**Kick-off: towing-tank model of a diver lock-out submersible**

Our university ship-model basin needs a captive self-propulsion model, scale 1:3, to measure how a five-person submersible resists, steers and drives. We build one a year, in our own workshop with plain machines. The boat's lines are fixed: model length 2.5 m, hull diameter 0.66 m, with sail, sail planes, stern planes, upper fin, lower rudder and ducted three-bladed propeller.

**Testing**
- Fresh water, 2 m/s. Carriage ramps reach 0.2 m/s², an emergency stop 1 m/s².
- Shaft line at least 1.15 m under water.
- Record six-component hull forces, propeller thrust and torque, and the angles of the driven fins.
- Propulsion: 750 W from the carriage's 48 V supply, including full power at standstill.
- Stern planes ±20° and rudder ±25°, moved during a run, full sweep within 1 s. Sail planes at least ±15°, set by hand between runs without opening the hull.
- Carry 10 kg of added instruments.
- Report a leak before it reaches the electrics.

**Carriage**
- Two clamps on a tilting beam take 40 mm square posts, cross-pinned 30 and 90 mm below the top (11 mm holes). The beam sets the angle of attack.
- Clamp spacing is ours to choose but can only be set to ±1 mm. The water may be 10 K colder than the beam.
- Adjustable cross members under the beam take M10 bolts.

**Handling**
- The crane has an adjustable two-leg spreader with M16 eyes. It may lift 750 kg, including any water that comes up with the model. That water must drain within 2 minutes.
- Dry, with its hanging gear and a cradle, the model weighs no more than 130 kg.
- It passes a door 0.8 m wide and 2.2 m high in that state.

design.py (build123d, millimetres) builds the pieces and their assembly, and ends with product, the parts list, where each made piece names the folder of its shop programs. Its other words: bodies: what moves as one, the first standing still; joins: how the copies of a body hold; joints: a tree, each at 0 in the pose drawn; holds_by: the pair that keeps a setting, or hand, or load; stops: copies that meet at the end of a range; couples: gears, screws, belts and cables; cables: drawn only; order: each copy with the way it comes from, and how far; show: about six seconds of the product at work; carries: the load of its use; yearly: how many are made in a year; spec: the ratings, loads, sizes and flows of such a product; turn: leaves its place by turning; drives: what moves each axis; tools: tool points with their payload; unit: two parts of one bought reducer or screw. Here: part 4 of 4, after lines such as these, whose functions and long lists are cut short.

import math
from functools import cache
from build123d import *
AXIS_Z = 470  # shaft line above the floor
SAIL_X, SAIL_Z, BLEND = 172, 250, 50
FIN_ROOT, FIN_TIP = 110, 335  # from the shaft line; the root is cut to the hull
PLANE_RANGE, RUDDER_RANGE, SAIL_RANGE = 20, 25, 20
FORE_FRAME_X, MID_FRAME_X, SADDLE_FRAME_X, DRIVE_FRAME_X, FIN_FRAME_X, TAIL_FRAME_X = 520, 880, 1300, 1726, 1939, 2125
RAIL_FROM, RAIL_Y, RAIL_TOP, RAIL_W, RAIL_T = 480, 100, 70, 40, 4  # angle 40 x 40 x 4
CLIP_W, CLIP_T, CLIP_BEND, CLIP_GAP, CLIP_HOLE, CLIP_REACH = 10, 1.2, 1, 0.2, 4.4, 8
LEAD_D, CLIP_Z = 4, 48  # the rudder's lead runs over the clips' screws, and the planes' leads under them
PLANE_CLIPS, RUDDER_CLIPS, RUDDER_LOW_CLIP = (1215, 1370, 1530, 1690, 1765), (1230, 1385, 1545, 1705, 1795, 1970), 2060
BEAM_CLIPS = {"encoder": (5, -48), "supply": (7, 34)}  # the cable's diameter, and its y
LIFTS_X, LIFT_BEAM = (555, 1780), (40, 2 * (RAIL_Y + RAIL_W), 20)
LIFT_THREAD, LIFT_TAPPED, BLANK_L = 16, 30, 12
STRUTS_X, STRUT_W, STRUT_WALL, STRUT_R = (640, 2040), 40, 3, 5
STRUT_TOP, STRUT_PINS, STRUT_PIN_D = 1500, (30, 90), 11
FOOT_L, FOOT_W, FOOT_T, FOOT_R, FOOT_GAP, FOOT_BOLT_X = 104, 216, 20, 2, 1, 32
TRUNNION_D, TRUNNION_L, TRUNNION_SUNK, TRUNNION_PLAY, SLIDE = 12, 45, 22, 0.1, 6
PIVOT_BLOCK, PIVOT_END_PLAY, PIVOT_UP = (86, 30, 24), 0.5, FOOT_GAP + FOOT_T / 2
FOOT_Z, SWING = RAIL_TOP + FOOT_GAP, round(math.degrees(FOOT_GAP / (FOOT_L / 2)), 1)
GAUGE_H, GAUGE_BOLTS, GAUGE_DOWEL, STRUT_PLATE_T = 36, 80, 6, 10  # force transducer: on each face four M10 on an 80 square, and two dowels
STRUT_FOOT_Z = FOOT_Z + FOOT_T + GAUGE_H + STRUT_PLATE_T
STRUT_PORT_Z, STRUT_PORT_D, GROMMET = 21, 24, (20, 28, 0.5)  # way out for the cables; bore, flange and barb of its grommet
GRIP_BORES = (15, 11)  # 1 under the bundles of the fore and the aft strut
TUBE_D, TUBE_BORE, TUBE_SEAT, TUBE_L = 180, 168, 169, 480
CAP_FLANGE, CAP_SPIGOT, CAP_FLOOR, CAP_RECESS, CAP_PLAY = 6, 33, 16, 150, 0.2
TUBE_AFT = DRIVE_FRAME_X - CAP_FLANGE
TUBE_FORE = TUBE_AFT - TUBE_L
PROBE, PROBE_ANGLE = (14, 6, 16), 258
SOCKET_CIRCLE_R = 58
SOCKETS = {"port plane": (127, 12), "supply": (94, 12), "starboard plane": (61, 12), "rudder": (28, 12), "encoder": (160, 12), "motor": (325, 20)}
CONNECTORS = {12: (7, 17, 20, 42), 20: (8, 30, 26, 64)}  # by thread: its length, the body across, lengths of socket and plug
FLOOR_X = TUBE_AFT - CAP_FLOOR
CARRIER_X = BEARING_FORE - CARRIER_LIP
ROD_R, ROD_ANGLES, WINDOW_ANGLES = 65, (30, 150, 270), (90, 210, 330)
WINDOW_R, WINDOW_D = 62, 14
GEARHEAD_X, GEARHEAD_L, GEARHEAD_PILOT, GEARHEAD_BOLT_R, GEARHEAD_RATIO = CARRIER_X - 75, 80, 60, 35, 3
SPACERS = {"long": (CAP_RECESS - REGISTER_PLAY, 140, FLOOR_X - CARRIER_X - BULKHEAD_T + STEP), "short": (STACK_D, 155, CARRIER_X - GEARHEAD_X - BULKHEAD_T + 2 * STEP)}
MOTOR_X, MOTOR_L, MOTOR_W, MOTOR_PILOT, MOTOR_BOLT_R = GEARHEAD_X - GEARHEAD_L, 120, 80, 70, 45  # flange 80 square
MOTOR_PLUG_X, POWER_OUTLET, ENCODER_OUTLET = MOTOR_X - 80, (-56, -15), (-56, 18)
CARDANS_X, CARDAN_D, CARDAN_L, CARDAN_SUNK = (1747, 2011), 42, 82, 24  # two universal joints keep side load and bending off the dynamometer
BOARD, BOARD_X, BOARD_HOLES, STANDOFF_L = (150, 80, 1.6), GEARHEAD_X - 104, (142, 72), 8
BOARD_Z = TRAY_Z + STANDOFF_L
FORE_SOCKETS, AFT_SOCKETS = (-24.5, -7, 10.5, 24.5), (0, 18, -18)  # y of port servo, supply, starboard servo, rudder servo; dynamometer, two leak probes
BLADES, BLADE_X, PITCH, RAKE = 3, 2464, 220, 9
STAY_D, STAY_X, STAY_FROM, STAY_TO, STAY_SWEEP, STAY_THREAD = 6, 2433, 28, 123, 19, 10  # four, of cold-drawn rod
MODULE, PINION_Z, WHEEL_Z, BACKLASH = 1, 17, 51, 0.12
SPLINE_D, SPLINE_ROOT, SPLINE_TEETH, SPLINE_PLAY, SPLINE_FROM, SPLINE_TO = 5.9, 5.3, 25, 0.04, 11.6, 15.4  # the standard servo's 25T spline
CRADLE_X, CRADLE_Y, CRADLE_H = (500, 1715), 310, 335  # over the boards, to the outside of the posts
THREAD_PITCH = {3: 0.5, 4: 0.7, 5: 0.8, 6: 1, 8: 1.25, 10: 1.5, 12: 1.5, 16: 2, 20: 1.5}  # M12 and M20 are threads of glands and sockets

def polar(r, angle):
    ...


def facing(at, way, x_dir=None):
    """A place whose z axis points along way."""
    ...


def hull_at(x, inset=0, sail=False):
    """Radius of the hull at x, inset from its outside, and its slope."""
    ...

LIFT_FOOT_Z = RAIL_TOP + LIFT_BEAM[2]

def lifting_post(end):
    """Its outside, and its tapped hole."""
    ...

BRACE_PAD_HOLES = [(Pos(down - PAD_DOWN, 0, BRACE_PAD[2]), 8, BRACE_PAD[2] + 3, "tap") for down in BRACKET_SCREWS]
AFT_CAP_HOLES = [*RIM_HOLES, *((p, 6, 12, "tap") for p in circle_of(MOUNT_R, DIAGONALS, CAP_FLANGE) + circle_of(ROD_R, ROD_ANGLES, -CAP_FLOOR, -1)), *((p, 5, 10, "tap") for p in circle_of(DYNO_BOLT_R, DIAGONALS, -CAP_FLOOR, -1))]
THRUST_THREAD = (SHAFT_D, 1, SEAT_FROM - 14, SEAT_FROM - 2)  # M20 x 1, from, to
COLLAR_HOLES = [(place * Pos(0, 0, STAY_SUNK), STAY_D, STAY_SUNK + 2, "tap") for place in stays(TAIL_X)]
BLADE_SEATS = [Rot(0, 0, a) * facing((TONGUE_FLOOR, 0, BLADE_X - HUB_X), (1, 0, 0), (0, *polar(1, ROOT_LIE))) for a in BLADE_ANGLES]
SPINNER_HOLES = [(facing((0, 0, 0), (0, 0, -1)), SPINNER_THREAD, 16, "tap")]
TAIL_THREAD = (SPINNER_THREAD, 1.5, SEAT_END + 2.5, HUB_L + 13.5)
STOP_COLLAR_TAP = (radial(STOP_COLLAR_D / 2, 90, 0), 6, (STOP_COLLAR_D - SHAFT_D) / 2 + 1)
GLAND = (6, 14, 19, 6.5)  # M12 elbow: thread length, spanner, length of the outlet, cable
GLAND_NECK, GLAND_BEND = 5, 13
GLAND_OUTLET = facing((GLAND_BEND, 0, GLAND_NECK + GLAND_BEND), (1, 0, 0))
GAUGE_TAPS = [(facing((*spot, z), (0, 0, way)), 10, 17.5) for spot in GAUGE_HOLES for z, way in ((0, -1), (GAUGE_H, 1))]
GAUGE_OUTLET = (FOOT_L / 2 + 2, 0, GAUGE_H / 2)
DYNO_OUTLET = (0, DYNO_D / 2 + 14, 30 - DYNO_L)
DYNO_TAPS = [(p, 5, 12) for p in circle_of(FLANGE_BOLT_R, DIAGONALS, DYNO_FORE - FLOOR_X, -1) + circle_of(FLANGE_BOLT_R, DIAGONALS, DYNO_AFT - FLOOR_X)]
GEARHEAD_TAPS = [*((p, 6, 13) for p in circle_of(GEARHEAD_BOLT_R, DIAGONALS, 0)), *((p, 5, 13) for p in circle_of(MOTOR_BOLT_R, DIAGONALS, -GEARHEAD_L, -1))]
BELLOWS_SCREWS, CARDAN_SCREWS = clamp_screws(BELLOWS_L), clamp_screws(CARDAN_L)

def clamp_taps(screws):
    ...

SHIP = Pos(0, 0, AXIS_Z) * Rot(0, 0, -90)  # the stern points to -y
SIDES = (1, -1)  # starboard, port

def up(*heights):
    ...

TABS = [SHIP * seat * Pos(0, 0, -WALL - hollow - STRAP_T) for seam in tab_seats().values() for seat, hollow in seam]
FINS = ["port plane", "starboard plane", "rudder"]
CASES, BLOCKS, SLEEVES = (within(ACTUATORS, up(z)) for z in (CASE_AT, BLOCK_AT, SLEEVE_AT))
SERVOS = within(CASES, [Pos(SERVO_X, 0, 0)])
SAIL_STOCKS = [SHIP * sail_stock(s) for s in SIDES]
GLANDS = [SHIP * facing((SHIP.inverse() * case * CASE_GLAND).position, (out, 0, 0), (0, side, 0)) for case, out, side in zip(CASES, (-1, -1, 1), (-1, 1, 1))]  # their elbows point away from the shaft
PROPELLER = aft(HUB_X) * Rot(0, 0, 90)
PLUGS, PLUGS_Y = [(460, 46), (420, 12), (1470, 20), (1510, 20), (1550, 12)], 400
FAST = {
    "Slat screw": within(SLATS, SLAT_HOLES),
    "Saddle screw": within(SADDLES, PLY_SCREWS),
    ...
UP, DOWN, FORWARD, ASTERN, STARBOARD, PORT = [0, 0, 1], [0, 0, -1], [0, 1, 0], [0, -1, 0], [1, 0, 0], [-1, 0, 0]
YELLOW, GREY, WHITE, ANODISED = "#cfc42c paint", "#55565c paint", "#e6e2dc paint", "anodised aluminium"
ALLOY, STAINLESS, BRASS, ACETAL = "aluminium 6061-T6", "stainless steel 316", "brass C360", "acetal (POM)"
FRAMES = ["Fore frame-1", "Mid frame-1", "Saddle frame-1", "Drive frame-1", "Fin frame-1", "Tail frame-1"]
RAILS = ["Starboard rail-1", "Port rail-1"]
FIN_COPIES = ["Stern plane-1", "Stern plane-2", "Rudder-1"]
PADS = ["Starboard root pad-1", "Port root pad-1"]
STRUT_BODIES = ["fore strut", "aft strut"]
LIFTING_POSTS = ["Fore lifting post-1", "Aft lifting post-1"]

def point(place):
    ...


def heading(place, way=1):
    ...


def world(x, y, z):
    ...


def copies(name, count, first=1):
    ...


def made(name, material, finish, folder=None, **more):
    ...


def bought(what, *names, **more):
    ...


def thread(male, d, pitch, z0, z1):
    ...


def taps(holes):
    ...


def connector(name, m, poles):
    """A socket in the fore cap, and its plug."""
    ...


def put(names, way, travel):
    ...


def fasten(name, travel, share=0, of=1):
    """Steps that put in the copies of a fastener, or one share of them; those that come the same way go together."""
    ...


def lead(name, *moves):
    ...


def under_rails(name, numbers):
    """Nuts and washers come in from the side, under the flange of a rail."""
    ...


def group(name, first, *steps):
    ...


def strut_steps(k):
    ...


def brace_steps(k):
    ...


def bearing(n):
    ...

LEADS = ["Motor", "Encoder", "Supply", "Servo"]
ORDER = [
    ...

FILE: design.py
    group("dynamometer", ["Dynamometer case-1", "Dynamometer rotor-1"], put("Output shaft-1", ASTERN, 35), *fasten("Flange screw", 40, 0, 2), put("Thrust shaft-1", FORWARD, 10), *fasten("Flange screw", 20, 1, 2)),
    group("thrust block", "Bearing carrier-1", put(bearing(1), ASTERN, 35), put(bearing(2), ASTERN, 20), put("Bearing retainer-1", ASTERN, 10), *fasten("Retainer screw", 15)),
    group("tray", "Board tray-1", put(copies("Standoff", 4), DOWN, 10)),
    group(
        "motor", "Motor bulkhead-1", put(["Gearhead case-1", "Gearhead output-1", "Gearhead input-1"], FORWARD, 40), *fasten("Gearhead screw", 25),
        put(["Motor stator-1", "Motor rotor-1"], FORWARD, 40), *fasten("Motor screw", 25), put("@tray", UP, 45), *fasten("Tray screw", 15),
        put("Signal board-1", UP, 20), *fasten("Board screw", 10), put("Leak probe-1", FORWARD, 10),
    ),
    group("fore cap", "Fore cap-1", put("Cap O-ring-3", ASTERN, 20), put("Cap O-ring-4", ASTERN, 12), *(step for name in LEADS for step in fasten(f"{name} socket", 10))),
    group(
        "housing", "Aft cap-1", put("Cap O-ring-1", FORWARD, 20), put("Cap O-ring-2", FORWARD, 12), put("@dynamometer", FORWARD, 95), *fasten("Dynamometer screw", 20),
        put("Shaft seal-1", ASTERN, 50), put("Shaft seal-2", ASTERN, 50), put("Leak probe-2", FORWARD, 200), *fasten("Tie rod", 200), put("Long spacer-1", FORWARD, 255),
        put("@thrust block", FORWARD, 125), put("Bearing nut-1", FORWARD, 45), put("Bellows coupling-1", FORWARD, 80), put("Short spacer-1", FORWARD, 95),
        put("@motor", FORWARD, 50), *fasten("Tie rod nut", 12), *fasten("Bellows screw", 100), put("Housing tube-1", FORWARD, 460), put("@fore cap", FORWARD, 40), *fasten("Tube screw", 20),
    ),
    lead("@housing", (0, 55, 0), (0, 0, 450)), *fasten("Housing screw", 20), put("Housing band-1", UP, 100), *fasten("Band screw", 20), *under_rails("Band nut", (1, 2)),
    group("cardan shaft", "Cardan shaft-1", put("Cardan joint-1", FORWARD, 30), put("Cardan joint-2", ASTERN, 30), *fasten("Coupling pin", 45, 1, 2)),
    lead("@cardan shaft", (0, -CARDAN_SUNK - 1, 0), (0, 0, 125), (0, 410, 0), (0, 0, 250)), put("Stop collar-1", UP, 200), put("Tail shaft-1", ASTERN, 400),
    *fasten("Coupling pin", 100, 0, 2), *fasten("Coupling screw", 100), *fasten("Collar screw", 100), put("Key-1", UP, 10),
    group("propeller", "Hub-1", *(put(f"Blade-{k + 1}", heading(PROPELLER * seat), 25) for k, seat in enumerate(BLADE_SEATS))),
    put("@propeller", ASTERN, 45), put("Spinner-1", ASTERN, 18), put("Ring-1", ASTERN, 60), *fasten("Stay", 105),
    put(copies("Buoyancy block", 4), UP, 250), *strut_steps(0), *strut_steps(1),
    group(
        "fore lifting frame", "Lifting beam-1", put("Lifting column-1", UP, 10), put("Column head-1", UP, 10), put(LIFTING_POSTS[0], UP, 10),
        put(copies("Column stay", 2), DOWN, 10), put(copies("Stay foot", 2), DOWN, 10),
    ),
    group("aft lifting frame", "Lifting beam-2", put(LIFTING_POSTS[1], UP, 10)),
    lead("@fore lifting frame", (0, 0, 300), (0, 300, 0)), put("@aft lifting frame", UP, 300), *fasten("Beam bolt", 45), *fasten("Stay bolt", 30),
    *under_rails("Beam washer", range(1, 7)), *under_rails("Beam nut", range(1, 7)),
    put(["Encoder cable clip-1", "Supply cable clip-1"], UP, 20), *fasten("Beam clip screw", 15), *(step for name in LEADS for step in fasten(f"{name} plug", 20)),
    group("seat", "Clamp seat-1", *fasten("Clamp insert", 10)), group("clamp", "Sail clamp-1", *fasten("Stop screw", 15), *fasten("Clamp screw", 30)),
    group(
        "cover", "Upper hull-1", put("Sail nose-1", FORWARD, 20), put("Port sail nose-1", FORWARD, 20),
        put(PADS[0], STARBOARD, 45), put(PADS[1], PORT, 45), put("Sail bush-1", STARBOARD, 16), put("Sail bush-2", PORT, 16),
        *(put(f"Seam tab-{k + 1}", heading(tab, -1), 10) for k, tab in enumerate(TABS)), *fasten("Tab screw", 15),
        # The clamp is screwed down once the stock has lined it up
        put("@seat", PORT, 60), put("@clamp", PORT, 20), put("Pointer-1", PORT, 20), put("Sail stock-1", STARBOARD, 530), *fasten("Clamp mounting screw", 25),
        lead("Pointer pin-1", (0, -30, 0), (-15, 0, 0), (0, 0, -360)), put("Sail plane-1", STARBOARD, 90), put("Sail plane-2", PORT, 90),
    ),
    put("@cover", UP, STRUT_TOP + 20), *fasten("Upper seam screw", 15), *fasten("Blanking plug", 20),
    put("Upper fin-1", PORT, 60), put("Upper fin cheek-1", STARBOARD, 60), *fasten("Leading cheek screw", 35), *fasten("Trailing cheek screw", 25), *brace_steps(0), *brace_steps(1),
    put("Bow panel-1", FORWARD, 340), *fasten("Bow seam screw", 15),
    put(["Carriage power plug-1", "Carriage encoder plug-1", "Carriage supply plug-1", *copies("Transducer plug", 2)], UP, 50),
]


def cable(d, *points, strut=None):
    """Through points in ship coordinates. A point may bring its own direction. Those close to the strut that is named move with it."""
    spots = [Vector(*p[:3]) for p in points]
    ways = [Vector(*p[3:]) if len(p) > 3 else (b - here).normalized() + (here - a).normalized() for p, a, here, b in zip(points, spots[:1] + spots, spots, spots[1:] + spots[-1:])]
    bodies = [STRUT_BODIES[strut] if strut is not None and (p.Z >= STRUT_TOP or abs(p.X - STRUTS_X[strut]) < 90 and p.Z < FIN_TIP) else "hull" for p in spots]
    return {"d": d, "finish": "black rubber", "through": [[body, world(*p), heading(SHIP * facing((0, 0, 0), way))] for body, p, way in zip(bodies, spots, ways)]}


AFT_WAY, FORE_WAY, UP_WAY = (1, 0, 0), (-1, 0, 0), (0, 0, 1)
SOCKET_X, SOCKET_Z, PORT_Z, GAUGE_Z = BOARD[0] / 2 - 7, BOARD_Z + 5, STRUT_FOOT_Z + STRUT_PORT_Z, FOOT_Z + FOOT_T + GAUGE_H / 2
LEAD_Y, LEAD_OFF = RAIL_Y - CLIP_T - LEAD_D / 2, CLIP_REACH + LEAD_D / 2
COIL_X, COIL_Y, COIL_R = 1782, 18, 92  # spare length, lying on the back


def plug_end(name):
    """Where a cable leaves its plug on the fore cap."""
    angle, m = SOCKETS[name]
    return TUBE_FORE - CAP_FLANGE - sum(CONNECTORS[m][2:]), *polar(SOCKET_CIRCLE_R, angle)


def over_housing(name, over=104):
    """From a plug, up round a bight, and aft over the housing."""
    x, y, z = plug_end(name)
    return [(x, y, z, *FORE_WAY), (x - (over - z) / 2, y, (over + z) / 2, *UP_WAY), (x, y, over, *AFT_WAY), (TUBE_AFT - 60, y, over, *AFT_WAY)]


def over_beam(name):
    """Through its clip on the aft lifting beam, and on in a bow that lets the strut slide."""
    d, y = BEAM_CLIPS[name]
    return [*((LIFTS_X[1] + s * CLIP_W, y, LIFT_FOOT_Z + CLIP_T + d / 2, *AFT_WAY) for s in (-1, 1)), (1870, y, 160)]


def inner_end(name):
    angle, m = SOCKETS[name]
    return TUBE_FORE - CAP_FLANGE + CONNECTORS[m][0], *polar(SOCKET_CIRCLE_R, angle), *AFT_WAY


def pigtail(name, r, *end):
    """From a socket once round the motor's tail: the slack that lets the cap be drawn off, and the lead unplugged at the tube's mouth."""
    start, x = inner_end(name), TUBE_FORE + CAP_FLOOR
    turn = [(x + 8 + k, *polar(r, SOCKETS[name][0] + 40 * k)) for k in range(1, 9)]
    return cable(3, start, (x - 5, *start[1:]), *turn, (*end, *AFT_WAY))


def through_gland(k):
    """Out of an actuator's case, and round the elbow."""
    gland = SHIP.inverse() * GLANDS[k]
    return [(*point(gland * place), *heading(gland * place)) for place in (*up(-20, GLAND_NECK), GLAND_OUTLET, GLAND_OUTLET * Pos(0, 0, GLAND[2]))]


def along_rail(side, z, stations):
    return [(x, side * LEAD_Y, z, *FORE_WAY) for x in sorted(stations, reverse=True)]


def to_socket(name, side, z, ahead):
    """Off the rail, and round the bight that lets the plug be drawn."""
    end = plug_end(name)
    across = Vector(0, end[1] - side * LEAD_Y, end[2] - z)
    start = Vector(end[0] - ahead, side * LEAD_Y, z)
    return [(*start, *FORE_WAY), (*(start + across / 2 - Vector(across.length / 2, 0, 0)), *across), (*(start + across), *AFT_WAY), (*end, *AFT_WAY)]


def plane_lead(k, side):
    gland, z = through_gland(k), CLIP_Z - LEAD_OFF
    rise = (gland[-1][0], side * (LEAD_Y - 7), z / 2, 0, side * 0.4, 1)
    return cable(LEAD_D, *gland, rise, *along_rail(side, z, [PLANE_CLIPS[-1] + CLIP_W, *PLANE_CLIPS]), *to_socket(FINS[k], side, z, 18 if side > 0 else 2))


def rudder_lead():
    gland, low, high = through_gland(2), CLIP_Z - LEAD_OFF, CLIP_Z + LEAD_OFF
    rise = (gland[-1][0], LEAD_Y - 11, 12, 0, 0.5, 1)
    step = [*along_rail(1, low, [RUDDER_LOW_CLIP + s * CLIP_W / 2 for s in SIDES]), *along_rail(1, high, [RUDDER_CLIPS[-1] + CLIP_W])]
    return cable(LEAD_D, *gland, rise, *step, *along_rail(1, high, RUDDER_CLIPS), *to_socket(FINS[2], 1, high, 2))


def probe_lead(side, *start):
    """From a leak probe up round the gearhead to the board."""
    y = AFT_SOCKETS[1 if side > 0 else 2]
    return cable(2, *start, (1430, side * 62, -15), (1440, side * 58, 42), (1447, side * 36, SOCKET_Z, 0, -side, 0), (BOARD_X + SOCKET_X, y, SOCKET_Z, *FORE_WAY))


def up_strut(k, y, z, across):
    """Through the cord grip, in at the port near a strut's foot, and out at its top."""
    x, way = STRUTS_X[k], 2 * k - 1
    return [(x - 60 * way, y, PORT_Z + z, way, 0, 0), (x - 26 * way, y, PORT_Z + z, way, 0, 0), (x + across * way, y, PORT_Z + z + 26 + across, *UP_WAY), (x + across * way, y, STRUT_TOP + 5, *UP_WAY)]


def to_plug(n):
    x, d = PLUGS[n]
    return [(x, CRADLE_Y + 24, -250), (x, CRADLE_Y + 32, 60 + d / 2 - AXIS_Z), (x, PLUGS_Y, d / 2 - AXIS_Z, 0, 1, 0)]


def lying(x, angle, sail=False):
    """A point just over the skin, so many degrees to starboard of the top."""
    z, y = polar(hull_at(x, sail=sail)[0] + 10, angle)
    return x, y, z + (SAIL_Z if sail else 0)


def power_drop(n):
    """Down ahead of the fore strut, and over the starboard bow."""
    x, y = STRUTS_X[0] - 72 - 12 * n, 30 + 6 * n
    hanging = [(x + 20 + 9 * n, y / 2, STRUT_TOP + 48 + 12 * n), (x - 20, y, STRUT_TOP, 0, 0, -1), (x, y, 530, 0, 0, -1)]
    over = [lying(x - 10 - a * 2 / 3 - 12 * n, a, True) for a in (25, 40, 55, 70)] + [lying(PLUGS[n][0] + aft, a) for aft, a in ((28, 55), (20, 72), (10, 90))]
    return [*hanging, *over, *to_plug(n)]


def signal_drop(n):
    """Down from the aft strut, two and a half times round the coil, and over the starboard side."""
    coil = []
    for angle in range(90, 991, 45):
        r = COIL_R - 8 * n + (32 - abs(angle - 90) / 3 if n == 0 and angle < 180 else 0)
        ahead, port = polar(r, angle)
        x, y = COIL_X - ahead, COIL_Y - port
        coil.append((x, y, math.sqrt((hull_at(x)[0] + 4 + angle / 55) ** 2 - y * y)))
    drop = [(2000, -16 + 9 * n, STRUT_TOP + 55), (1945, -22 + 12 * n, STRUT_TOP - 20), (1850, -38 + 19 * n, 880), (1765, -52 + 26 * n, 535), (1716 + 6 * n, -74 + 16 * n, 290)]
    return [*drop, *coil, (1700 - 4 * n, 142 + 9 * n, 232 - 6 * n), (1620 + 12 * n, 240, 128), (1560 + 20 * n, 288, 0), *to_plug(2 + n)]


PORT_WINDOW = polar(WINDOW_R, WINDOW_ANGLES[1])
CABLES = [
    cable(12, (*plug_end("motor"), *FORE_WAY), (1010, 28, 50), (MID_FRAME_X, 8, 135), *up_strut(0, -2, 0, 10.5), *power_drop(0), strut=0),
    cable(4, (STRUTS_X[0] + GAUGE_OUTLET[0], 0, GAUGE_Z, *AFT_WAY), (STRUTS_X[0] + 86, 8, 133, *UP_WAY), *up_strut(0, 5.8, 0, 4), *power_drop(1), strut=0),
    cable(BEAM_CLIPS["encoder"][0], *over_housing("encoder"), *over_beam("encoder"), *up_strut(1, -3.2, 0.8, 4), *signal_drop(0), strut=1),
    cable(BEAM_CLIPS["supply"][0], *over_housing("supply", 110), *over_beam("supply"), *up_strut(1, 2.3, 0.6, 6), *signal_drop(1), strut=1),
    cable(4, (STRUTS_X[1] - GAUGE_OUTLET[0], 0, GAUGE_Z, *FORE_WAY), (STRUTS_X[1] - 84, 0, 131, *UP_WAY), *up_strut(1, -1.2, -3.5, 13), *signal_drop(2), strut=1),
    plane_lead(0, -1), plane_lead(1, 1), rudder_lead(),
    *(pigtail(name, 40 + 4 * k, BOARD_X - SOCKET_X, y, SOCKET_Z) for k, (name, y) in enumerate(zip(SOCKETS, FORE_SOCKETS))),
    pigtail("encoder", 56, MOTOR_PLUG_X, *ENCODER_OUTLET),
    cable(8, inner_end("motor"), *((MOTOR_PLUG_X - 29, *polar(65, angle)) for angle in (285, 235)), (MOTOR_PLUG_X, *POWER_OUTLET, *AFT_WAY)),
    cable(4, (FLOOR_X + DYNO_OUTLET[2], *DYNO_OUTLET[:2], *FORE_WAY), *((x, 0, WINDOW_R + 3, *FORE_WAY) for x in (CARRIER_X + 20, GEARHEAD_X - 4)), (BOARD_X + SOCKET_X, AFT_SOCKETS[0], SOCKET_Z, *FORE_WAY)),
    probe_lead(1, (GEARHEAD_X - PROBE[2], 0, 4 - TUBE_BORE / 2, *FORE_WAY), (1428, 25, -64)),
    probe_lead(-1, (FLOOR_X - PROBE[2], *polar(SPACERS["long"][1] / 2 - 4, PROBE_ANGLE), *FORE_WAY), *((x, *PORT_WINDOW, *FORE_WAY) for x in (CARRIER_X + 20, GEARHEAD_X - 10))),
]

product = {
    "name": "Towing-tank model of a diver lock-out submersible",
    "yearly": 1,
    "pieces": {
        **made("Lower hull", "ABS", YELLOW), **made("Upper hull", "ABS", YELLOW), **made("Bow panel", "ABS", YELLOW), **made("Sail nose", "ABS", YELLOW), **made("Port sail nose", "ABS", YELLOW),
        **made("Seam strap", ALLOY, ANODISED), **made("Seam tab", ALLOY, ANODISED),
        **made("Fore frame", ALLOY, ANODISED), **made("Mid frame", ALLOY, ANODISED), **made("Saddle frame", ALLOY, ANODISED),
        **made("Drive frame", ALLOY, ANODISED), **made("Fin frame", ALLOY, ANODISED), **made("Tail frame", ALLOY, ANODISED),
        **made("Starboard rail", ALLOY, ANODISED, "rail"), **made("Port rail", ALLOY, ANODISED),
        **made("Trim weight", STAINLESS, GREY, "ballast"), **made("Buoyancy block", "foam", "#d9cfa8 plastic", "foam_block"),
        **made("Strut foot", ALLOY, ANODISED), **made("Strut plate", STAINLESS, GREY), **made("Strut", STAINLESS, GREY),
        **made("Brace pad", STAINLESS, GREY, threads=taps(BRACE_PAD_HOLES)), **made("Brace bracket", ALLOY, GREY), **made("Brace", ALLOY, GREY), **made("Yoke", ALLOY, GREY),
        **made("Lifting column", STAINLESS, YELLOW), **made("Column head", STAINLESS, YELLOW), **made("Column stay", STAINLESS, YELLOW), **made("Stay foot", STAINLESS, YELLOW),
        **made("Pivot block", ACETAL, "black plastic"), **made("Slide block", ACETAL, "black plastic"), **made("Lifting beam", STAINLESS, YELLOW),
        **made("Fore lifting post", STAINLESS, YELLOW, threads=taps(lifting_post(0)[1])), **made("Aft lifting post", STAINLESS, YELLOW, threads=taps(lifting_post(1)[1])),

        **made("Housing tube", ALLOY, "dark grey anodised aluminium"), **made("Fore cap", ALLOY, "dark grey anodised aluminium"), **made("Aft cap", ALLOY, "dark grey anodised aluminium", threads=taps(AFT_CAP_HOLES)),
        **made("Housing band", STAINLESS, "stainless steel"), **made("Output shaft", STAINLESS, "chrome"), **made("Cardan shaft", STAINLESS, "stainless steel"),
        **made("Thrust shaft", STAINLESS, "stainless steel", threads=[thread(True, *THRUST_THREAD)]),
        **made("Bearing carrier", ALLOY, "aluminium"), **made("Bearing retainer", ALLOY, "aluminium"), **made("Long spacer", ALLOY, "aluminium"), **made("Short spacer", ALLOY, "aluminium"),
        **made("Motor bulkhead", ALLOY, "aluminium"), **made("Board tray", "aluminium 5052-H32", "aluminium"), **made("Signal board", "FR4", "green", "board"),
        **made("Stern tube", STAINLESS, "stainless steel"), **made("Tail collar", ALLOY, "polished aluminium", threads=taps(COLLAR_HOLES)),
        **made("Tail shaft", STAINLESS, "stainless steel", threads=[thread(True, *TAIL_THREAD)]),
        **made("Hub", BRASS, "nickel"), **made("Blade", BRASS, "nickel"), **made("Spinner", BRASS, "nickel", threads=taps(SPINNER_HOLES)),
        **made("Ring", "acrylic", "clear"), **made("Stay", STAINLESS, "stainless steel", threads=[thread(True, STAY_D, 1, 0, STAY_THREAD)]),
        **made("Actuator base", ACETAL, "black plastic"), **made("Actuator cover", ACETAL, "black plastic"), **made("Pinion", BRASS, "brass"),
        **made("Gear wheel", BRASS, "brass", "wheel"), **made("Actuator shaft", STAINLESS, "stainless steel"), **made("Stock sleeve", STAINLESS, "stainless steel"),
        **made("Stock bearing", ACETAL, "black plastic"), **made("Fin stock", STAINLESS, "stainless steel"), **made("Sail stock", STAINLESS, "stainless steel"),
        **made("Stern plane", "PETG", YELLOW), **made("Rudder", "PETG", YELLOW), **made("Upper fin", "PETG", YELLOW), **made("Upper fin cheek", "PETG", YELLOW), **made("Sail plane", "PETG", YELLOW),
        **made("Starboard root pad", "PETG", YELLOW, "root_pad"), **made("Port root pad", "PETG", YELLOW),
        **made("Clamp seat", "PETG", "grey plastic"), **made("Sail clamp", ALLOY, ANODISED), **made("Pointer", ALLOY, ANODISED),
        **made("Fore saddle", "plywood", "teak"), **made("Aft saddle", "plywood", "teak"),
        **made("Fore cushion", "rubber EPDM", "#c9c5bd rubber"), **made("Aft cushion", "rubber EPDM", "#c9c5bd rubber"),
        **made("Fore post", "pine", WHITE), **made("Aft post", "pine", WHITE), **made("Slat", "pine", WHITE), **made("Sill", "pine", WHITE),
        **bought("ISO10642 M4x10", "Lower seam screw", "Upper seam screw", "Bow seam screw", "Tab screw", material=STAINLESS, finish=YELLOW),
        **bought("ISO4762 M3x6", "Board screw", "Pinion screw"),
        **bought("ISO4762 M4x12", "Tray screw", "Retainer screw", "Servo screw"),
        **bought("ISO4762 M5x16", "Dynamometer screw", "Flange screw", "Bellows screw"), **bought("ISO4762 M5x20", "Motor screw"), **bought("ISO4762 M6x20", "Gearhead screw"),
        **bought("ROD M6x260", "Tie rod"), **bought("ISO7040 M6", "Tie rod nut"), **bought("ISO4035 M20x1", "Bearing nut"),
        **bought("slotted spring pin ISO 8752 4 x 30, heavy duty, 11.24 kN", "Wheel pin", material="spring steel", finish="oiled spring steel", grams=1.77),
        **bought("slotted spring pin ISO 8752 4 x 24, stainless", "Pointer pin", material="stainless spring steel 301", finish="stainless steel", grams=1.4),
        **bought("STANDOFF M3x8", "Standoff"), **bought("INSERT M5x8", "Clamp insert"),
        **bought("WOOD 4x40", "Slat screw", "Saddle screw"),
        # Fasteners in the water are A4, and go into aluminium with an insulating anti-seize paste
        **{name: {"bought": what, "material": STAINLESS, "finish": "stainless steel"} for name, what in {
            "Coupling screw": "ISO4762 M5x16", "Clamp mounting screw": "ISO4762 M5x20", "Cover screw": "ISO4762 M5x50", "Housing screw": "ISO4762 M6x16", "Band screw": "ISO4762 M6x16",
            "Actuator screw": "ISO4762 M6x20", "Block screw": "ISO4762 M6x20", "Clamp screw": "ISO4762 M6x25", "Foot bolt": "ISO4762 M8x40", "Beam bolt": "ISO4762 M8x40", "Ballast bolt": "ISO4762 M8x50",
            "Transducer screw": "ISO4762 M10x35", "Strut screw": "ISO4762 M10x25", "Tube screw": "ISO7380 M5x16", "Sleeve screw": "ISO4026 M6x8", "Stock screw": "ISO4026 M6x8",
            "Fill plug": "ISO4762 M6x16", "Band nut": "ISO7040 M6", "Foot nut": "ISO7040 M8", "Ballast nut": "ISO7040 M8", "Stop screw": "ISO4762 M5x10", "Grip screw": "ISO4762 M6x35",
            "Beam nut": "ISO7040 M8", "Trunnion": "ISO2338 12x45", "Cover dowel": "ISO2338 5x24", "Stop dowel": "ISO2338 5x24", "Stay bolt": "ISO4762 M8x25", "Brace screw": "ISO4762 M8x20", "Brace washer": "ISO7089 M8",
            "Collar screw": "ISO4026 M6x8", "Clip screw": "ISO7045 M4x8", "Beam clip screw": "ISO7045 M4x8", "Leading cheek screw": "WOOD 3x30", "Trailing cheek screw": "WOOD 3x20",
        }.items()},
        **bought("large washer ISO 7093 M8, 24 x 2, stainless A4", "Beam washer", material=STAINLESS, finish="stainless steel", grams=6.3),
        **bought("slotted spring pin ISO 8752 6 x 40, stainless", "Coupling pin", material="stainless spring steel 301", finish="stainless steel", grams=5.3),
        **bought("shaft collar DIN 705 A 20 x 32 x 14, stainless A4", "Stop collar", material=STAINLESS, finish="stainless steel", grams=53, threads=taps([STOP_COLLAR_TAP])),
        **bought("nylon P-clip 4 mm, 10 wide, M4, black", "Lead clip", material="PA6", finish="black plastic", grams=0.55, flexible=True),
        **bought("nylon P-clip 5 mm, 10 wide, M4, black", "Encoder cable clip", material="PA6", finish="black plastic", grams=0.6, flexible=True),
        **bought("nylon P-clip 7 mm, 10 wide, M4, black", "Supply cable clip", material="PA6", finish="black plastic", grams=0.7, flexible=True),
        **bought("threaded blanking plug M16, nylon, with hexagon socket", "Blanking plug", material="PA6", finish="#cfc42c plastic", grams=2.2, threads=[thread(True, LIFT_THREAD, THREAD_PITCH[LIFT_THREAD], 0, -BLANK_L)]),
        **bought("parallel key DIN6885 A 5 x 5 x 20, stainless A4", "Key", material=STAINLESS, finish="stainless steel", grams=3.7),
        **bought("brass elbow cable gland M12 x 1.5, 90 deg, locks at any angle, cable 3 to 6.5 mm, IP68", "Servo gland", material="brass", finish="nickel", grams=35, threads=[thread(True, 12, 1.5, 0, -GLAND[0])]),
        **connector("Motor", 20, "4 poles, 30 A, 70 A for 10 s"), **connector("Encoder", 12, "12 poles, 1 A"), **connector("Supply", 12, "5 poles, 5 A"), **connector("Servo", 12, "4 poles, 5 A"),
        **bought("ORING 164x3", "Cap O-ring", material="rubber NBR"), **bought("O-ring 92 x 2.5, NBR", "Case O-ring", material="rubber NBR", finish="black rubber", grams=1.8),
        **bought("snap-in cable grommet, nylon, 24 mm hole, 20 bore, 3 mm panel", "Grommet", material="PA6", finish="black plastic", grams=1),
        **bought("cord grip: half of a clamp DIN 3015-1, size 4, for a rubber insert", "Cord grip", material="PP", finish="black plastic", grams=15),
        **{f"{end} grip insert": {"bought": f"rubber insert for a cord grip, DIN 3015-1 size 4, {bore} mm", "material": "TPE", "finish": "black rubber", "grams": 11} for end, bore in zip(("Fore", "Aft"), GRIP_BORES)},
        **bought("bonded seal M6, 6.7 x 11 x 1, nitrile, stainless ring", "Plug seal ring", material=STAINLESS, finish="stainless steel", grams=0.32),
        **bought("bonded seal M6, 6.7 x 11 x 1, nitrile, stainless ring", "Plug seal lip", material="rubber NBR", finish="black rubber", grams=0.02),
        **bought("rotary shaft seal 20 x 35 x 7, type A, nbr, stainless garter", "Shaft seal", material="rubber NBR", finish="black rubber", grams=10),
        **bought("rotary shaft seal 12 x 22 x 7, type A, nbr, stainless garter", "Actuator seal", material="rubber NBR", finish="black rubber", grams=4),
        **bought("flanged plain bush 20 x 23 x 21.5, flange 30, plastic, for use under water", "Stern bush", material=ACETAL, finish="dark grey plastic", grams=3.8),
        **bought("flanged plain bush 12 x 14 x 15, flange 20, plastic", "Sail bush", material=ACETAL, finish="dark grey plastic", grams=1.1),
        **bought("BEARING 6801", "Fin bearing outer ring", "Fin bearing inner ring"),
        **bought("angular contact ball bearing 7204 B, 20 x 47 x 14, universally matched, light preload", "Thrust bearing outer ring", material="bearing steel 100Cr6", finish="bright steel", grams=75),
        **bought("angular contact ball bearing 7204 B, 20 x 47 x 14, universally matched, light preload", "Thrust bearing inner ring", material="bearing steel 100Cr6", finish="bright steel", grams=35),
        **{f"{end} transducer": {"bought": f"submersible six-component force transducer: {ranges}, lift 2 kN, moments 200 N m; overload stops, 24 V, digital output, IP68", "material": STAINLESS, "finish": "stainless steel", "grams": 2200, "threads": taps(GAUGE_TAPS)} for end, ranges in (("Fore", "drag 500 N, side force 250 N"), ("Aft", "drag and side force 250 N"))},
        **bought("thrust and torque dynamometer 400 N, 25 N m, with slip rings and overload stops", "Dynamometer case", material=ALLOY, finish="blue anodised aluminium", grams=1100),
        **bought("thrust and torque dynamometer 400 N, 25 N m, with slip rings and overload stops", "Dynamometer rotor", material=STAINLESS, finish="stainless steel", grams=700, threads=taps(DYNO_TAPS)),
        **bought("brushless servo motor 48 V 750 W, 2.4 N m, 3000 rpm, with 2500-line encoder and thermistor", "Motor stator", material=ALLOY, finish="black paint", grams=2000),
        **bought("brushless servo motor 48 V 750 W, 2.4 N m, 3000 rpm, with 2500-line encoder and thermistor", "Motor rotor", material="steel C45", finish="bright steel", grams=800),
        **bought("planetary gearbox 3:1, size 80, with clamp hub", "Gearhead case", material="steel C45", finish="blackened steel", grams=1400, threads=taps(GEARHEAD_TAPS)),
        **bought("planetary gearbox 3:1, size 80, with clamp hub", "Gearhead output", "Gearhead input", material="steel C45", finish="bright steel", grams=350),
        **bought("bellows safety coupling 20/16 with clamp hubs, torque limiter set to 22 N m", "Bellows coupling", material=ALLOY, finish="aluminium", grams=280, threads=taps(clamp_taps(BELLOWS_SCREWS))),
        **bought("universal joint DIN 808, 20/20 x 42 x 82, stainless, plain bearings, with clamp hubs and 6 mm pin holes", "Cardan joint", material=STAINLESS, finish="stainless steel", grams=580, threads=taps(clamp_taps(CARDAN_SCREWS))),
        **bought("hobby servo standard 60 g, digital, waterproof, 180 deg, 2 N m, with position feedback", "Servo case", material="PA6-GF30", finish="black plastic", grams=58.8),
        **bought("hobby servo standard 60 g, digital, waterproof, 180 deg, 2 N m, with position feedback", "Servo output", material="brass", finish="brass", grams=1.2, threads=[thread(False, 3, 0.5, SPLINE_TO, SPLINE_TO - 5)]),
        **bought("leak probe with two electrodes, 5 V", "Leak probe", material="PVC", finish="white plastic", grams=3),
        **bought("motor power plug, size 1.5, keyed, 4 poles, 70 A, IP67", "Carriage power plug", material="zinc", finish="nickel", grams=380),
        **bought("circular plug, size 12, keyed, 12 poles, 1.5 A, IP67", "Carriage encoder plug", material="PA6-GF30", finish="black plastic", grams=30),
        **bought("circular plug, size 12, keyed, 5 poles, 4 A, IP67", "Carriage supply plug", material="PA6-GF30", finish="black plastic", grams=30),
        **bought("circular plug, size 8, keyed, 4 poles, 3 A, IP67", "Transducer plug", material="PA6-GF30", finish="black plastic", grams=8),
    },
    "bodies": {
        "hull": ["Lower hull-1"],
        "propeller": [
            "Gearhead output-1", "Bellows coupling-1", "Thrust shaft-1", "Bearing nut-1", *copies("Thrust bearing inner ring", 2), "Dynamometer rotor-1", *copies("Flange screw", 8),
            "Output shaft-1", *copies("Cardan joint", 2), "Cardan shaft-1", "Tail shaft-1", "Key-1", "Hub-1", *copies("Blade", BLADES), "Spinner-1",
            *copies("Bellows screw", 2), *copies("Coupling screw", 4), *copies("Coupling pin", 4), "Stop collar-1", "Collar screw-1",
        ],
        "motor rotor": ["Motor rotor-1", "Gearhead input-1"],
        **{fin: [FIN_COPIES[k], *copies("Fin bearing inner ring", 2, 2 * k + 1), *(f"{name}-{k + 1}" for name in ("Fin stock", "Stock sleeve", "Sleeve screw", "Stock screw", "Actuator shaft", "Gear wheel", "Wheel pin"))] for k, fin in enumerate(FINS)},
        **{f"{fin} pinion": [f"{name}-{k + 1}" for name in ("Servo output", "Pinion", "Pinion screw")] for k, fin in enumerate(FINS)},
        "sail planes": ["Sail stock-1", "Pointer-1", "Pointer pin-1", *copies("Sail plane", 2)],
        **{body: [
            *(f"{name}-{k + 1}" for name in ("Strut foot", "Strut plate", "Strut", "Grommet", "Yoke")), f"{('Fore', 'Aft')[k]} transducer-1", f"{('Fore', 'Aft')[k]} grip insert-1",
            *(copy for name, count in (("Trunnion", 2), ("Transducer screw", 4), ("Strut screw", 4), ("Cord grip", 2), ("Grip screw", 2)) for copy in copies(name, count, count * k + 1)),
            *(copy for name, count in (("Brace pad", 2), ("Brace bracket", 2), ("Brace", 2), ("Brace washer", 4), ("Brace screw", 4)) for copy in copies(name, count, count * k + 1)),
        ] for k, body in enumerate(STRUT_BODIES)},
    },
    "joins": [
        # Bushes, seals, dowels and spring pins are sold oversize, and drawn as they sit
        *([frame, other, "weld"] for frame in FRAMES for other in RAILS + copies("Seam strap", 2)),
        *([other, "Lower hull-1", "glue"] for other in [*FRAMES, *copies("Seam strap", 2), "Tail collar-1"]),
        *([other, "Upper hull-1", "glue"] for other in ["Sail nose-1", "Port sail nose-1", "Upper fin-1", "Upper fin cheek-1", "Clamp seat-1", *PADS]), ["Upper fin cheek-1", "Upper fin-1", "glue"],
        *([f"{end} cushion-1", f"{end} saddle-1", "glue"] for end in ("Fore", "Aft")), *(["Lower hull-1", f"{end} cushion-1", "rests"] for end in ("Fore", "Aft")),
        *([block, RAILS[k % 2], "glue"] for k, block in enumerate(copies("Buoyancy block", 4))),
        *([f"Strut-{n}", f"Strut plate-{n}", "weld"] for n in (1, 2)), *([f"Grommet-{n}", f"Strut-{n}", "snap"] for n in (1, 2)),
        *([pad, f"Strut-{k // 2 + 1}", "weld"] for k, pad in enumerate(copies("Brace pad", 4))), *([f"Yoke-{n}", f"Brace bracket-{2 * n}", "weld"] for n in (1, 2)),
        *([brace, end, "weld"] for n in (1, 2) for brace in copies("Brace", 2, 2 * n - 1) for end in (f"Brace bracket-{2 * n - 1}", f"Yoke-{n}")),
        ["Lifting column-1", "Lifting beam-1", "weld"], [LIFTING_POSTS[1], "Lifting beam-2", "weld"], *([f"Column stay-{n}", f"Stay foot-{n}", "weld"] for n in (1, 2)),
        *([other, "Column head-1", "weld"] for other in ["Lifting column-1", LIFTING_POSTS[0], *copies("Column stay", 2)]),
        *([pin, shaft, "press"] for pin, shaft in zip(copies("Coupling pin", 4), ("Output shaft-1", "Tail shaft-1", "Cardan shaft-1", "Cardan shaft-1"))),
        *([pin, f"Strut foot-{k // 2 + 1}", "press"] for k, pin in enumerate(copies("Trunnion", 4))),
        ["Stern tube-1", "Tail frame-1", "glue"], ["Stern tube-1", "Tail collar-1", "glue"], ["Leak probe-1", "Motor bulkhead-1", "glue"], ["Leak probe-2", "Aft cap-1", "glue"],
        *([bush, "Stern tube-1", "press"] for bush in copies("Stern bush", 2)), *([seal, "Aft cap-1", "press"] for seal in copies("Shaft seal", 2)),
        *([standoff, "Board tray-1", "press"] for standoff in copies("Standoff", 4)),
        *([insert, "Clamp seat-1", "press"] for insert in copies("Clamp insert", 2)),  # knurled, and melted in
        ["Motor rotor-1", "Gearhead input-1", "clamp"],  # by the gearhead's own slit hub, which is left undrawn
        ["Bellows coupling-1", "Gearhead output-1", "clamp"], ["Bellows coupling-1", "Thrust shaft-1", "clamp"],
        *([joint, shaft, "clamp"] for joint, outer in zip(copies("Cardan joint", 2), ("Output shaft-1", "Tail shaft-1")) for shaft in (outer, "Cardan shaft-1")),
        *([blade, "Hub-1", "solder"] for blade in copies("Blade", BLADES)), *([stay, "Ring-1", "glue"] for stay in copies("Stay", 4)),
        # Low-strength thread lock, which the tommy bar undoes; so also on the stays, the bearing nut, and all screws in metal on shafts, motor and struts
        ["Spinner-1", "Tail shaft-1", "glue"],
        *([f"{a}-{n}", f"{b}-{n}", "press"] for n in (1, 2, 3) for a, b in (("Wheel pin", "Actuator shaft"), ("Actuator seal", "Actuator cover"))),
        *([f"Fin bearing outer ring-{2 * n - i}", f"Actuator {half}-{n}", "press"] for n in (1, 2, 3) for i, half in ((1, "base"), (0, "cover"))),
        *([pin, f"Actuator base-{k // 2 + 1}", "press"] for name in ("Cover dowel", "Stop dowel") for k, pin in enumerate(copies(name, 6))),
        *([f"Fin stock-{k + 1}", fin, "glue"] for k, fin in enumerate(FIN_COPIES)),
        *([f"Sail bush-{k + 1}", pad, "press"] for k, pad in enumerate(PADS)), *(["Sail stock-1", plane, "glue"] for plane in copies("Sail plane", 2)), ["Pointer pin-1", "Sail stock-1", "press"],
    ],
    "joints": [
        {"name": "propeller", "type": "hinge", "on": "hull", "moves": "propeller", "at": world(BLADE_X, 0, 0), "axis": FORWARD},
        {"name": "motor rotor", "type": "hinge", "on": "hull", "moves": "motor rotor", "at": world(MOTOR_X, 0, 0), "axis": FORWARD},
        *({"name": fin, "type": "hinge", "on": "hull", "moves": fin, "at": point(block), "axis": heading(block), "range": [-most, most]} for fin, block, most in zip(FINS, BLOCKS, (PLANE_RANGE, PLANE_RANGE, RUDDER_RANGE))),
        *({"name": f"{fin} pinion", "type": "hinge", "on": "hull", "moves": f"{fin} pinion", "at": point(servo), "axis": heading(servo)} for fin, servo in zip(FINS, SERVOS)),
        {"name": "sail planes", "type": "hinge", "on": "hull", "moves": "sail planes", "at": point(SAIL_STOCKS[0]), "axis": STARBOARD, "range": [-SAIL_RANGE, SAIL_RANGE], "holds_by": ["Sail clamp-1", "Sail stock-1"]},
        {"name": "fore strut", "type": "hinge", "on": "hull", "moves": "fore strut", "at": world(STRUTS_X[0], 0, RAIL_TOP + PIVOT_UP), "axis": STARBOARD, "range": [-SWING, SWING], "holds_by": "load"},
        {
            "name": "aft strut", "type": "turn-slide", "on": "hull", "moves": "aft strut", "at": world(STRUTS_X[1], 0, RAIL_TOP + PIVOT_UP), "axis": ASTERN, "about": STARBOARD,
            "range": {"slide": [-SLIDE, SLIDE], "turn": [-SWING, SWING]}, "holds_by": "load",
        },
    ],
    # The driven fins' ranges are the controller's, inside their stops at 28 degrees, on which it finds their zero
    "stops": [
        *({"joint": "sail planes", "at": s * SAIL_RANGE, "between": ["Pointer-1", screw]} for s, screw in zip(SIDES, copies("Stop screw", 2))),
        *({"joint": joint, "at": s * SWING, "between": [f"Strut foot-{k + 1}", RAILS[0]]} for k, joint in enumerate(("fore strut", "aft strut.turn")) for s in SIDES),
        *({"joint": "aft strut.slide", "at": s * SLIDE, "between": ["Trunnion-4", "Slide block-1"]} for s in SIDES),
    ],
    "couples": [
        {"follows": "motor rotor", "drive": "propeller", "ratio": GEARHEAD_RATIO, "between": ["Gearhead input-1", "Gearhead output-1"], "unit": True},
        *({"follows": f"{fin} pinion", "drive": fin, "ratio": -WHEEL_Z / PINION_Z, "between": [f"Pinion-{k + 1}", f"Gear wheel-{k + 1}"]} for k, fin in enumerate(FINS)),
    ],
    "drives": [
        {"joint": "propeller", "by": ["Motor stator-1", "Motor rotor-1"], "rated": 6.8, "peak": 20, "speed": 6000},
        *({"joint": fin, "by": [f"Servo case-{k + 1}", f"Servo output-{k + 1}"], "rated": 1.8, "peak": 5.4, "speed": 125} for k, fin in enumerate(FINS)),
    ],
    "tools": [{"on": RAILS[0], "at": world(700, RAIL_Y, RAIL_TOP), "payload_kg": 10}],
    "carries": [{"on": RAILS, "newtons": 100}],
    # The carriage holds the supplies, the servo drive, the logger and the stop button; the cables end at their plugs.
    # 48 V, 20 A (60 A for 3 s), isolated, with a 25 A fuse: servo drive on the carriage -> motor, by the 12 mm cable (4 x 4 mm2) in the fore strut. No brake.
    # 5 V from that drive: encoder and thermistor, by the 5 mm cable in the aft strut.
    # 24 V, 10 A: two feeds, return and RS-485 -> J1 of the signal board, by the 7 mm cable (5 x 0.75 mm2) in the aft strut, which drops 0.7 V at the most.
    #   Each feed leaves the carriage through a slow fuse, 3.15 A switched and 0.5 A unswitched, which guards the cable and its plugs.
    #   Switched feed, 2.7 A, fuse 4 A: one 6.8 V converter with a 3 A fuse for each fin servo (2.6 A at stall), on J2 to J4, by the 4 mm leads;
    #   U2 sends their pulses, and reads back their angles.
    #   Unswitched feed, fuse 0.5 A: a converter of its own and U1 give 5 V for the logic, the dynamometer's bridges (J5; U4, U5) and the leak probes (J6, J8).
    # 24 V from the logger: the two force transducers, by 4 mm cables, one in each strut. No plug fits the socket of another service.
    # The latching stop button opens the contactor of the 48 V and of the switched 24 V; so do the carriage's stop, the drive on motor heat,
    # and the logger on a leak or a silent board. The board stays awake through a stop, and keeps the leak watch.
    "cables": CABLES,
    # The struts' cables are threaded before their carriage plugs go on, and the pigtails plugged in before the fore cap; the order leaves that out
    "order": ORDER,
    "show": [
        {"move": {"sail planes": 12}, "seconds": 0.8},
        {"move": {"propeller": 360, "port plane": PLANE_RANGE, "starboard plane": -PLANE_RANGE}, "seconds": 1.2, "steady": True},
        {"move": {"propeller": 1080, "port plane": -PLANE_RANGE, "starboard plane": PLANE_RANGE, "rudder": RUDDER_RANGE}, "seconds": 1.6, "steady": True},
        {"move": {"propeller": 1800, "port plane": 0, "starboard plane": 0, "rudder": -RUDDER_RANGE}, "seconds": 1.6, "steady": True},
        {"move": {"propeller": 2160, "rudder": 0}, "seconds": 1},
        {"move": {"sail planes": 0}, "seconds": 0.6},
    ],
    # estimate: dry model 70 kg; struts, balance, lifting sockets, trim weights and foam 24 kg; cradle 7 kg
    "spec": {
        "grams": 101000, "volts": 48, "watts": 750, "mates": [[post, f"M{LIFT_THREAD}"] for post in LIFTING_POSTS],
        # The flooded model on the crane, and the fore post's share if it is slung without the spreader; each transducer's full lift through its strut,
        # and its full side force; an emergency stop of 1 m/s2 on the fore foot; the coupling's limit on the shaft line
        "loads": [
            *({"on": post, "newtons": share, "way": UP, "at": point(top)} for post, share, top in zip(LIFTING_POSTS, (4000, 2400), FAST["Blanking plug"])),
            {"on": LIFTING_POSTS[0], "newtons": 4000, "way": heading(SHIP * Rot(0, 17, 0)), "at": point(FAST["Blanking plug"][0])},
            *({"on": f"Strut-{k + 1}", "newtons": 2000, "way": UP, "at": world(x, 0, STRUT_TOP)} for k, x in enumerate(STRUTS_X)),
            *({"on": f"Strut foot-{k + 1}", "newtons": 250, "way": STARBOARD, "at": world(x, 0, RAIL_TOP + PIVOT_UP)} for k, x in enumerate(STRUTS_X)),
            {"on": "Strut foot-1", "newtons": 650, "way": ASTERN, "at": world(STRUTS_X[0], 0, RAIL_TOP + PIVOT_UP)},
            {"joint": "propeller", "newton_metres": 22},
        ],
    },
}
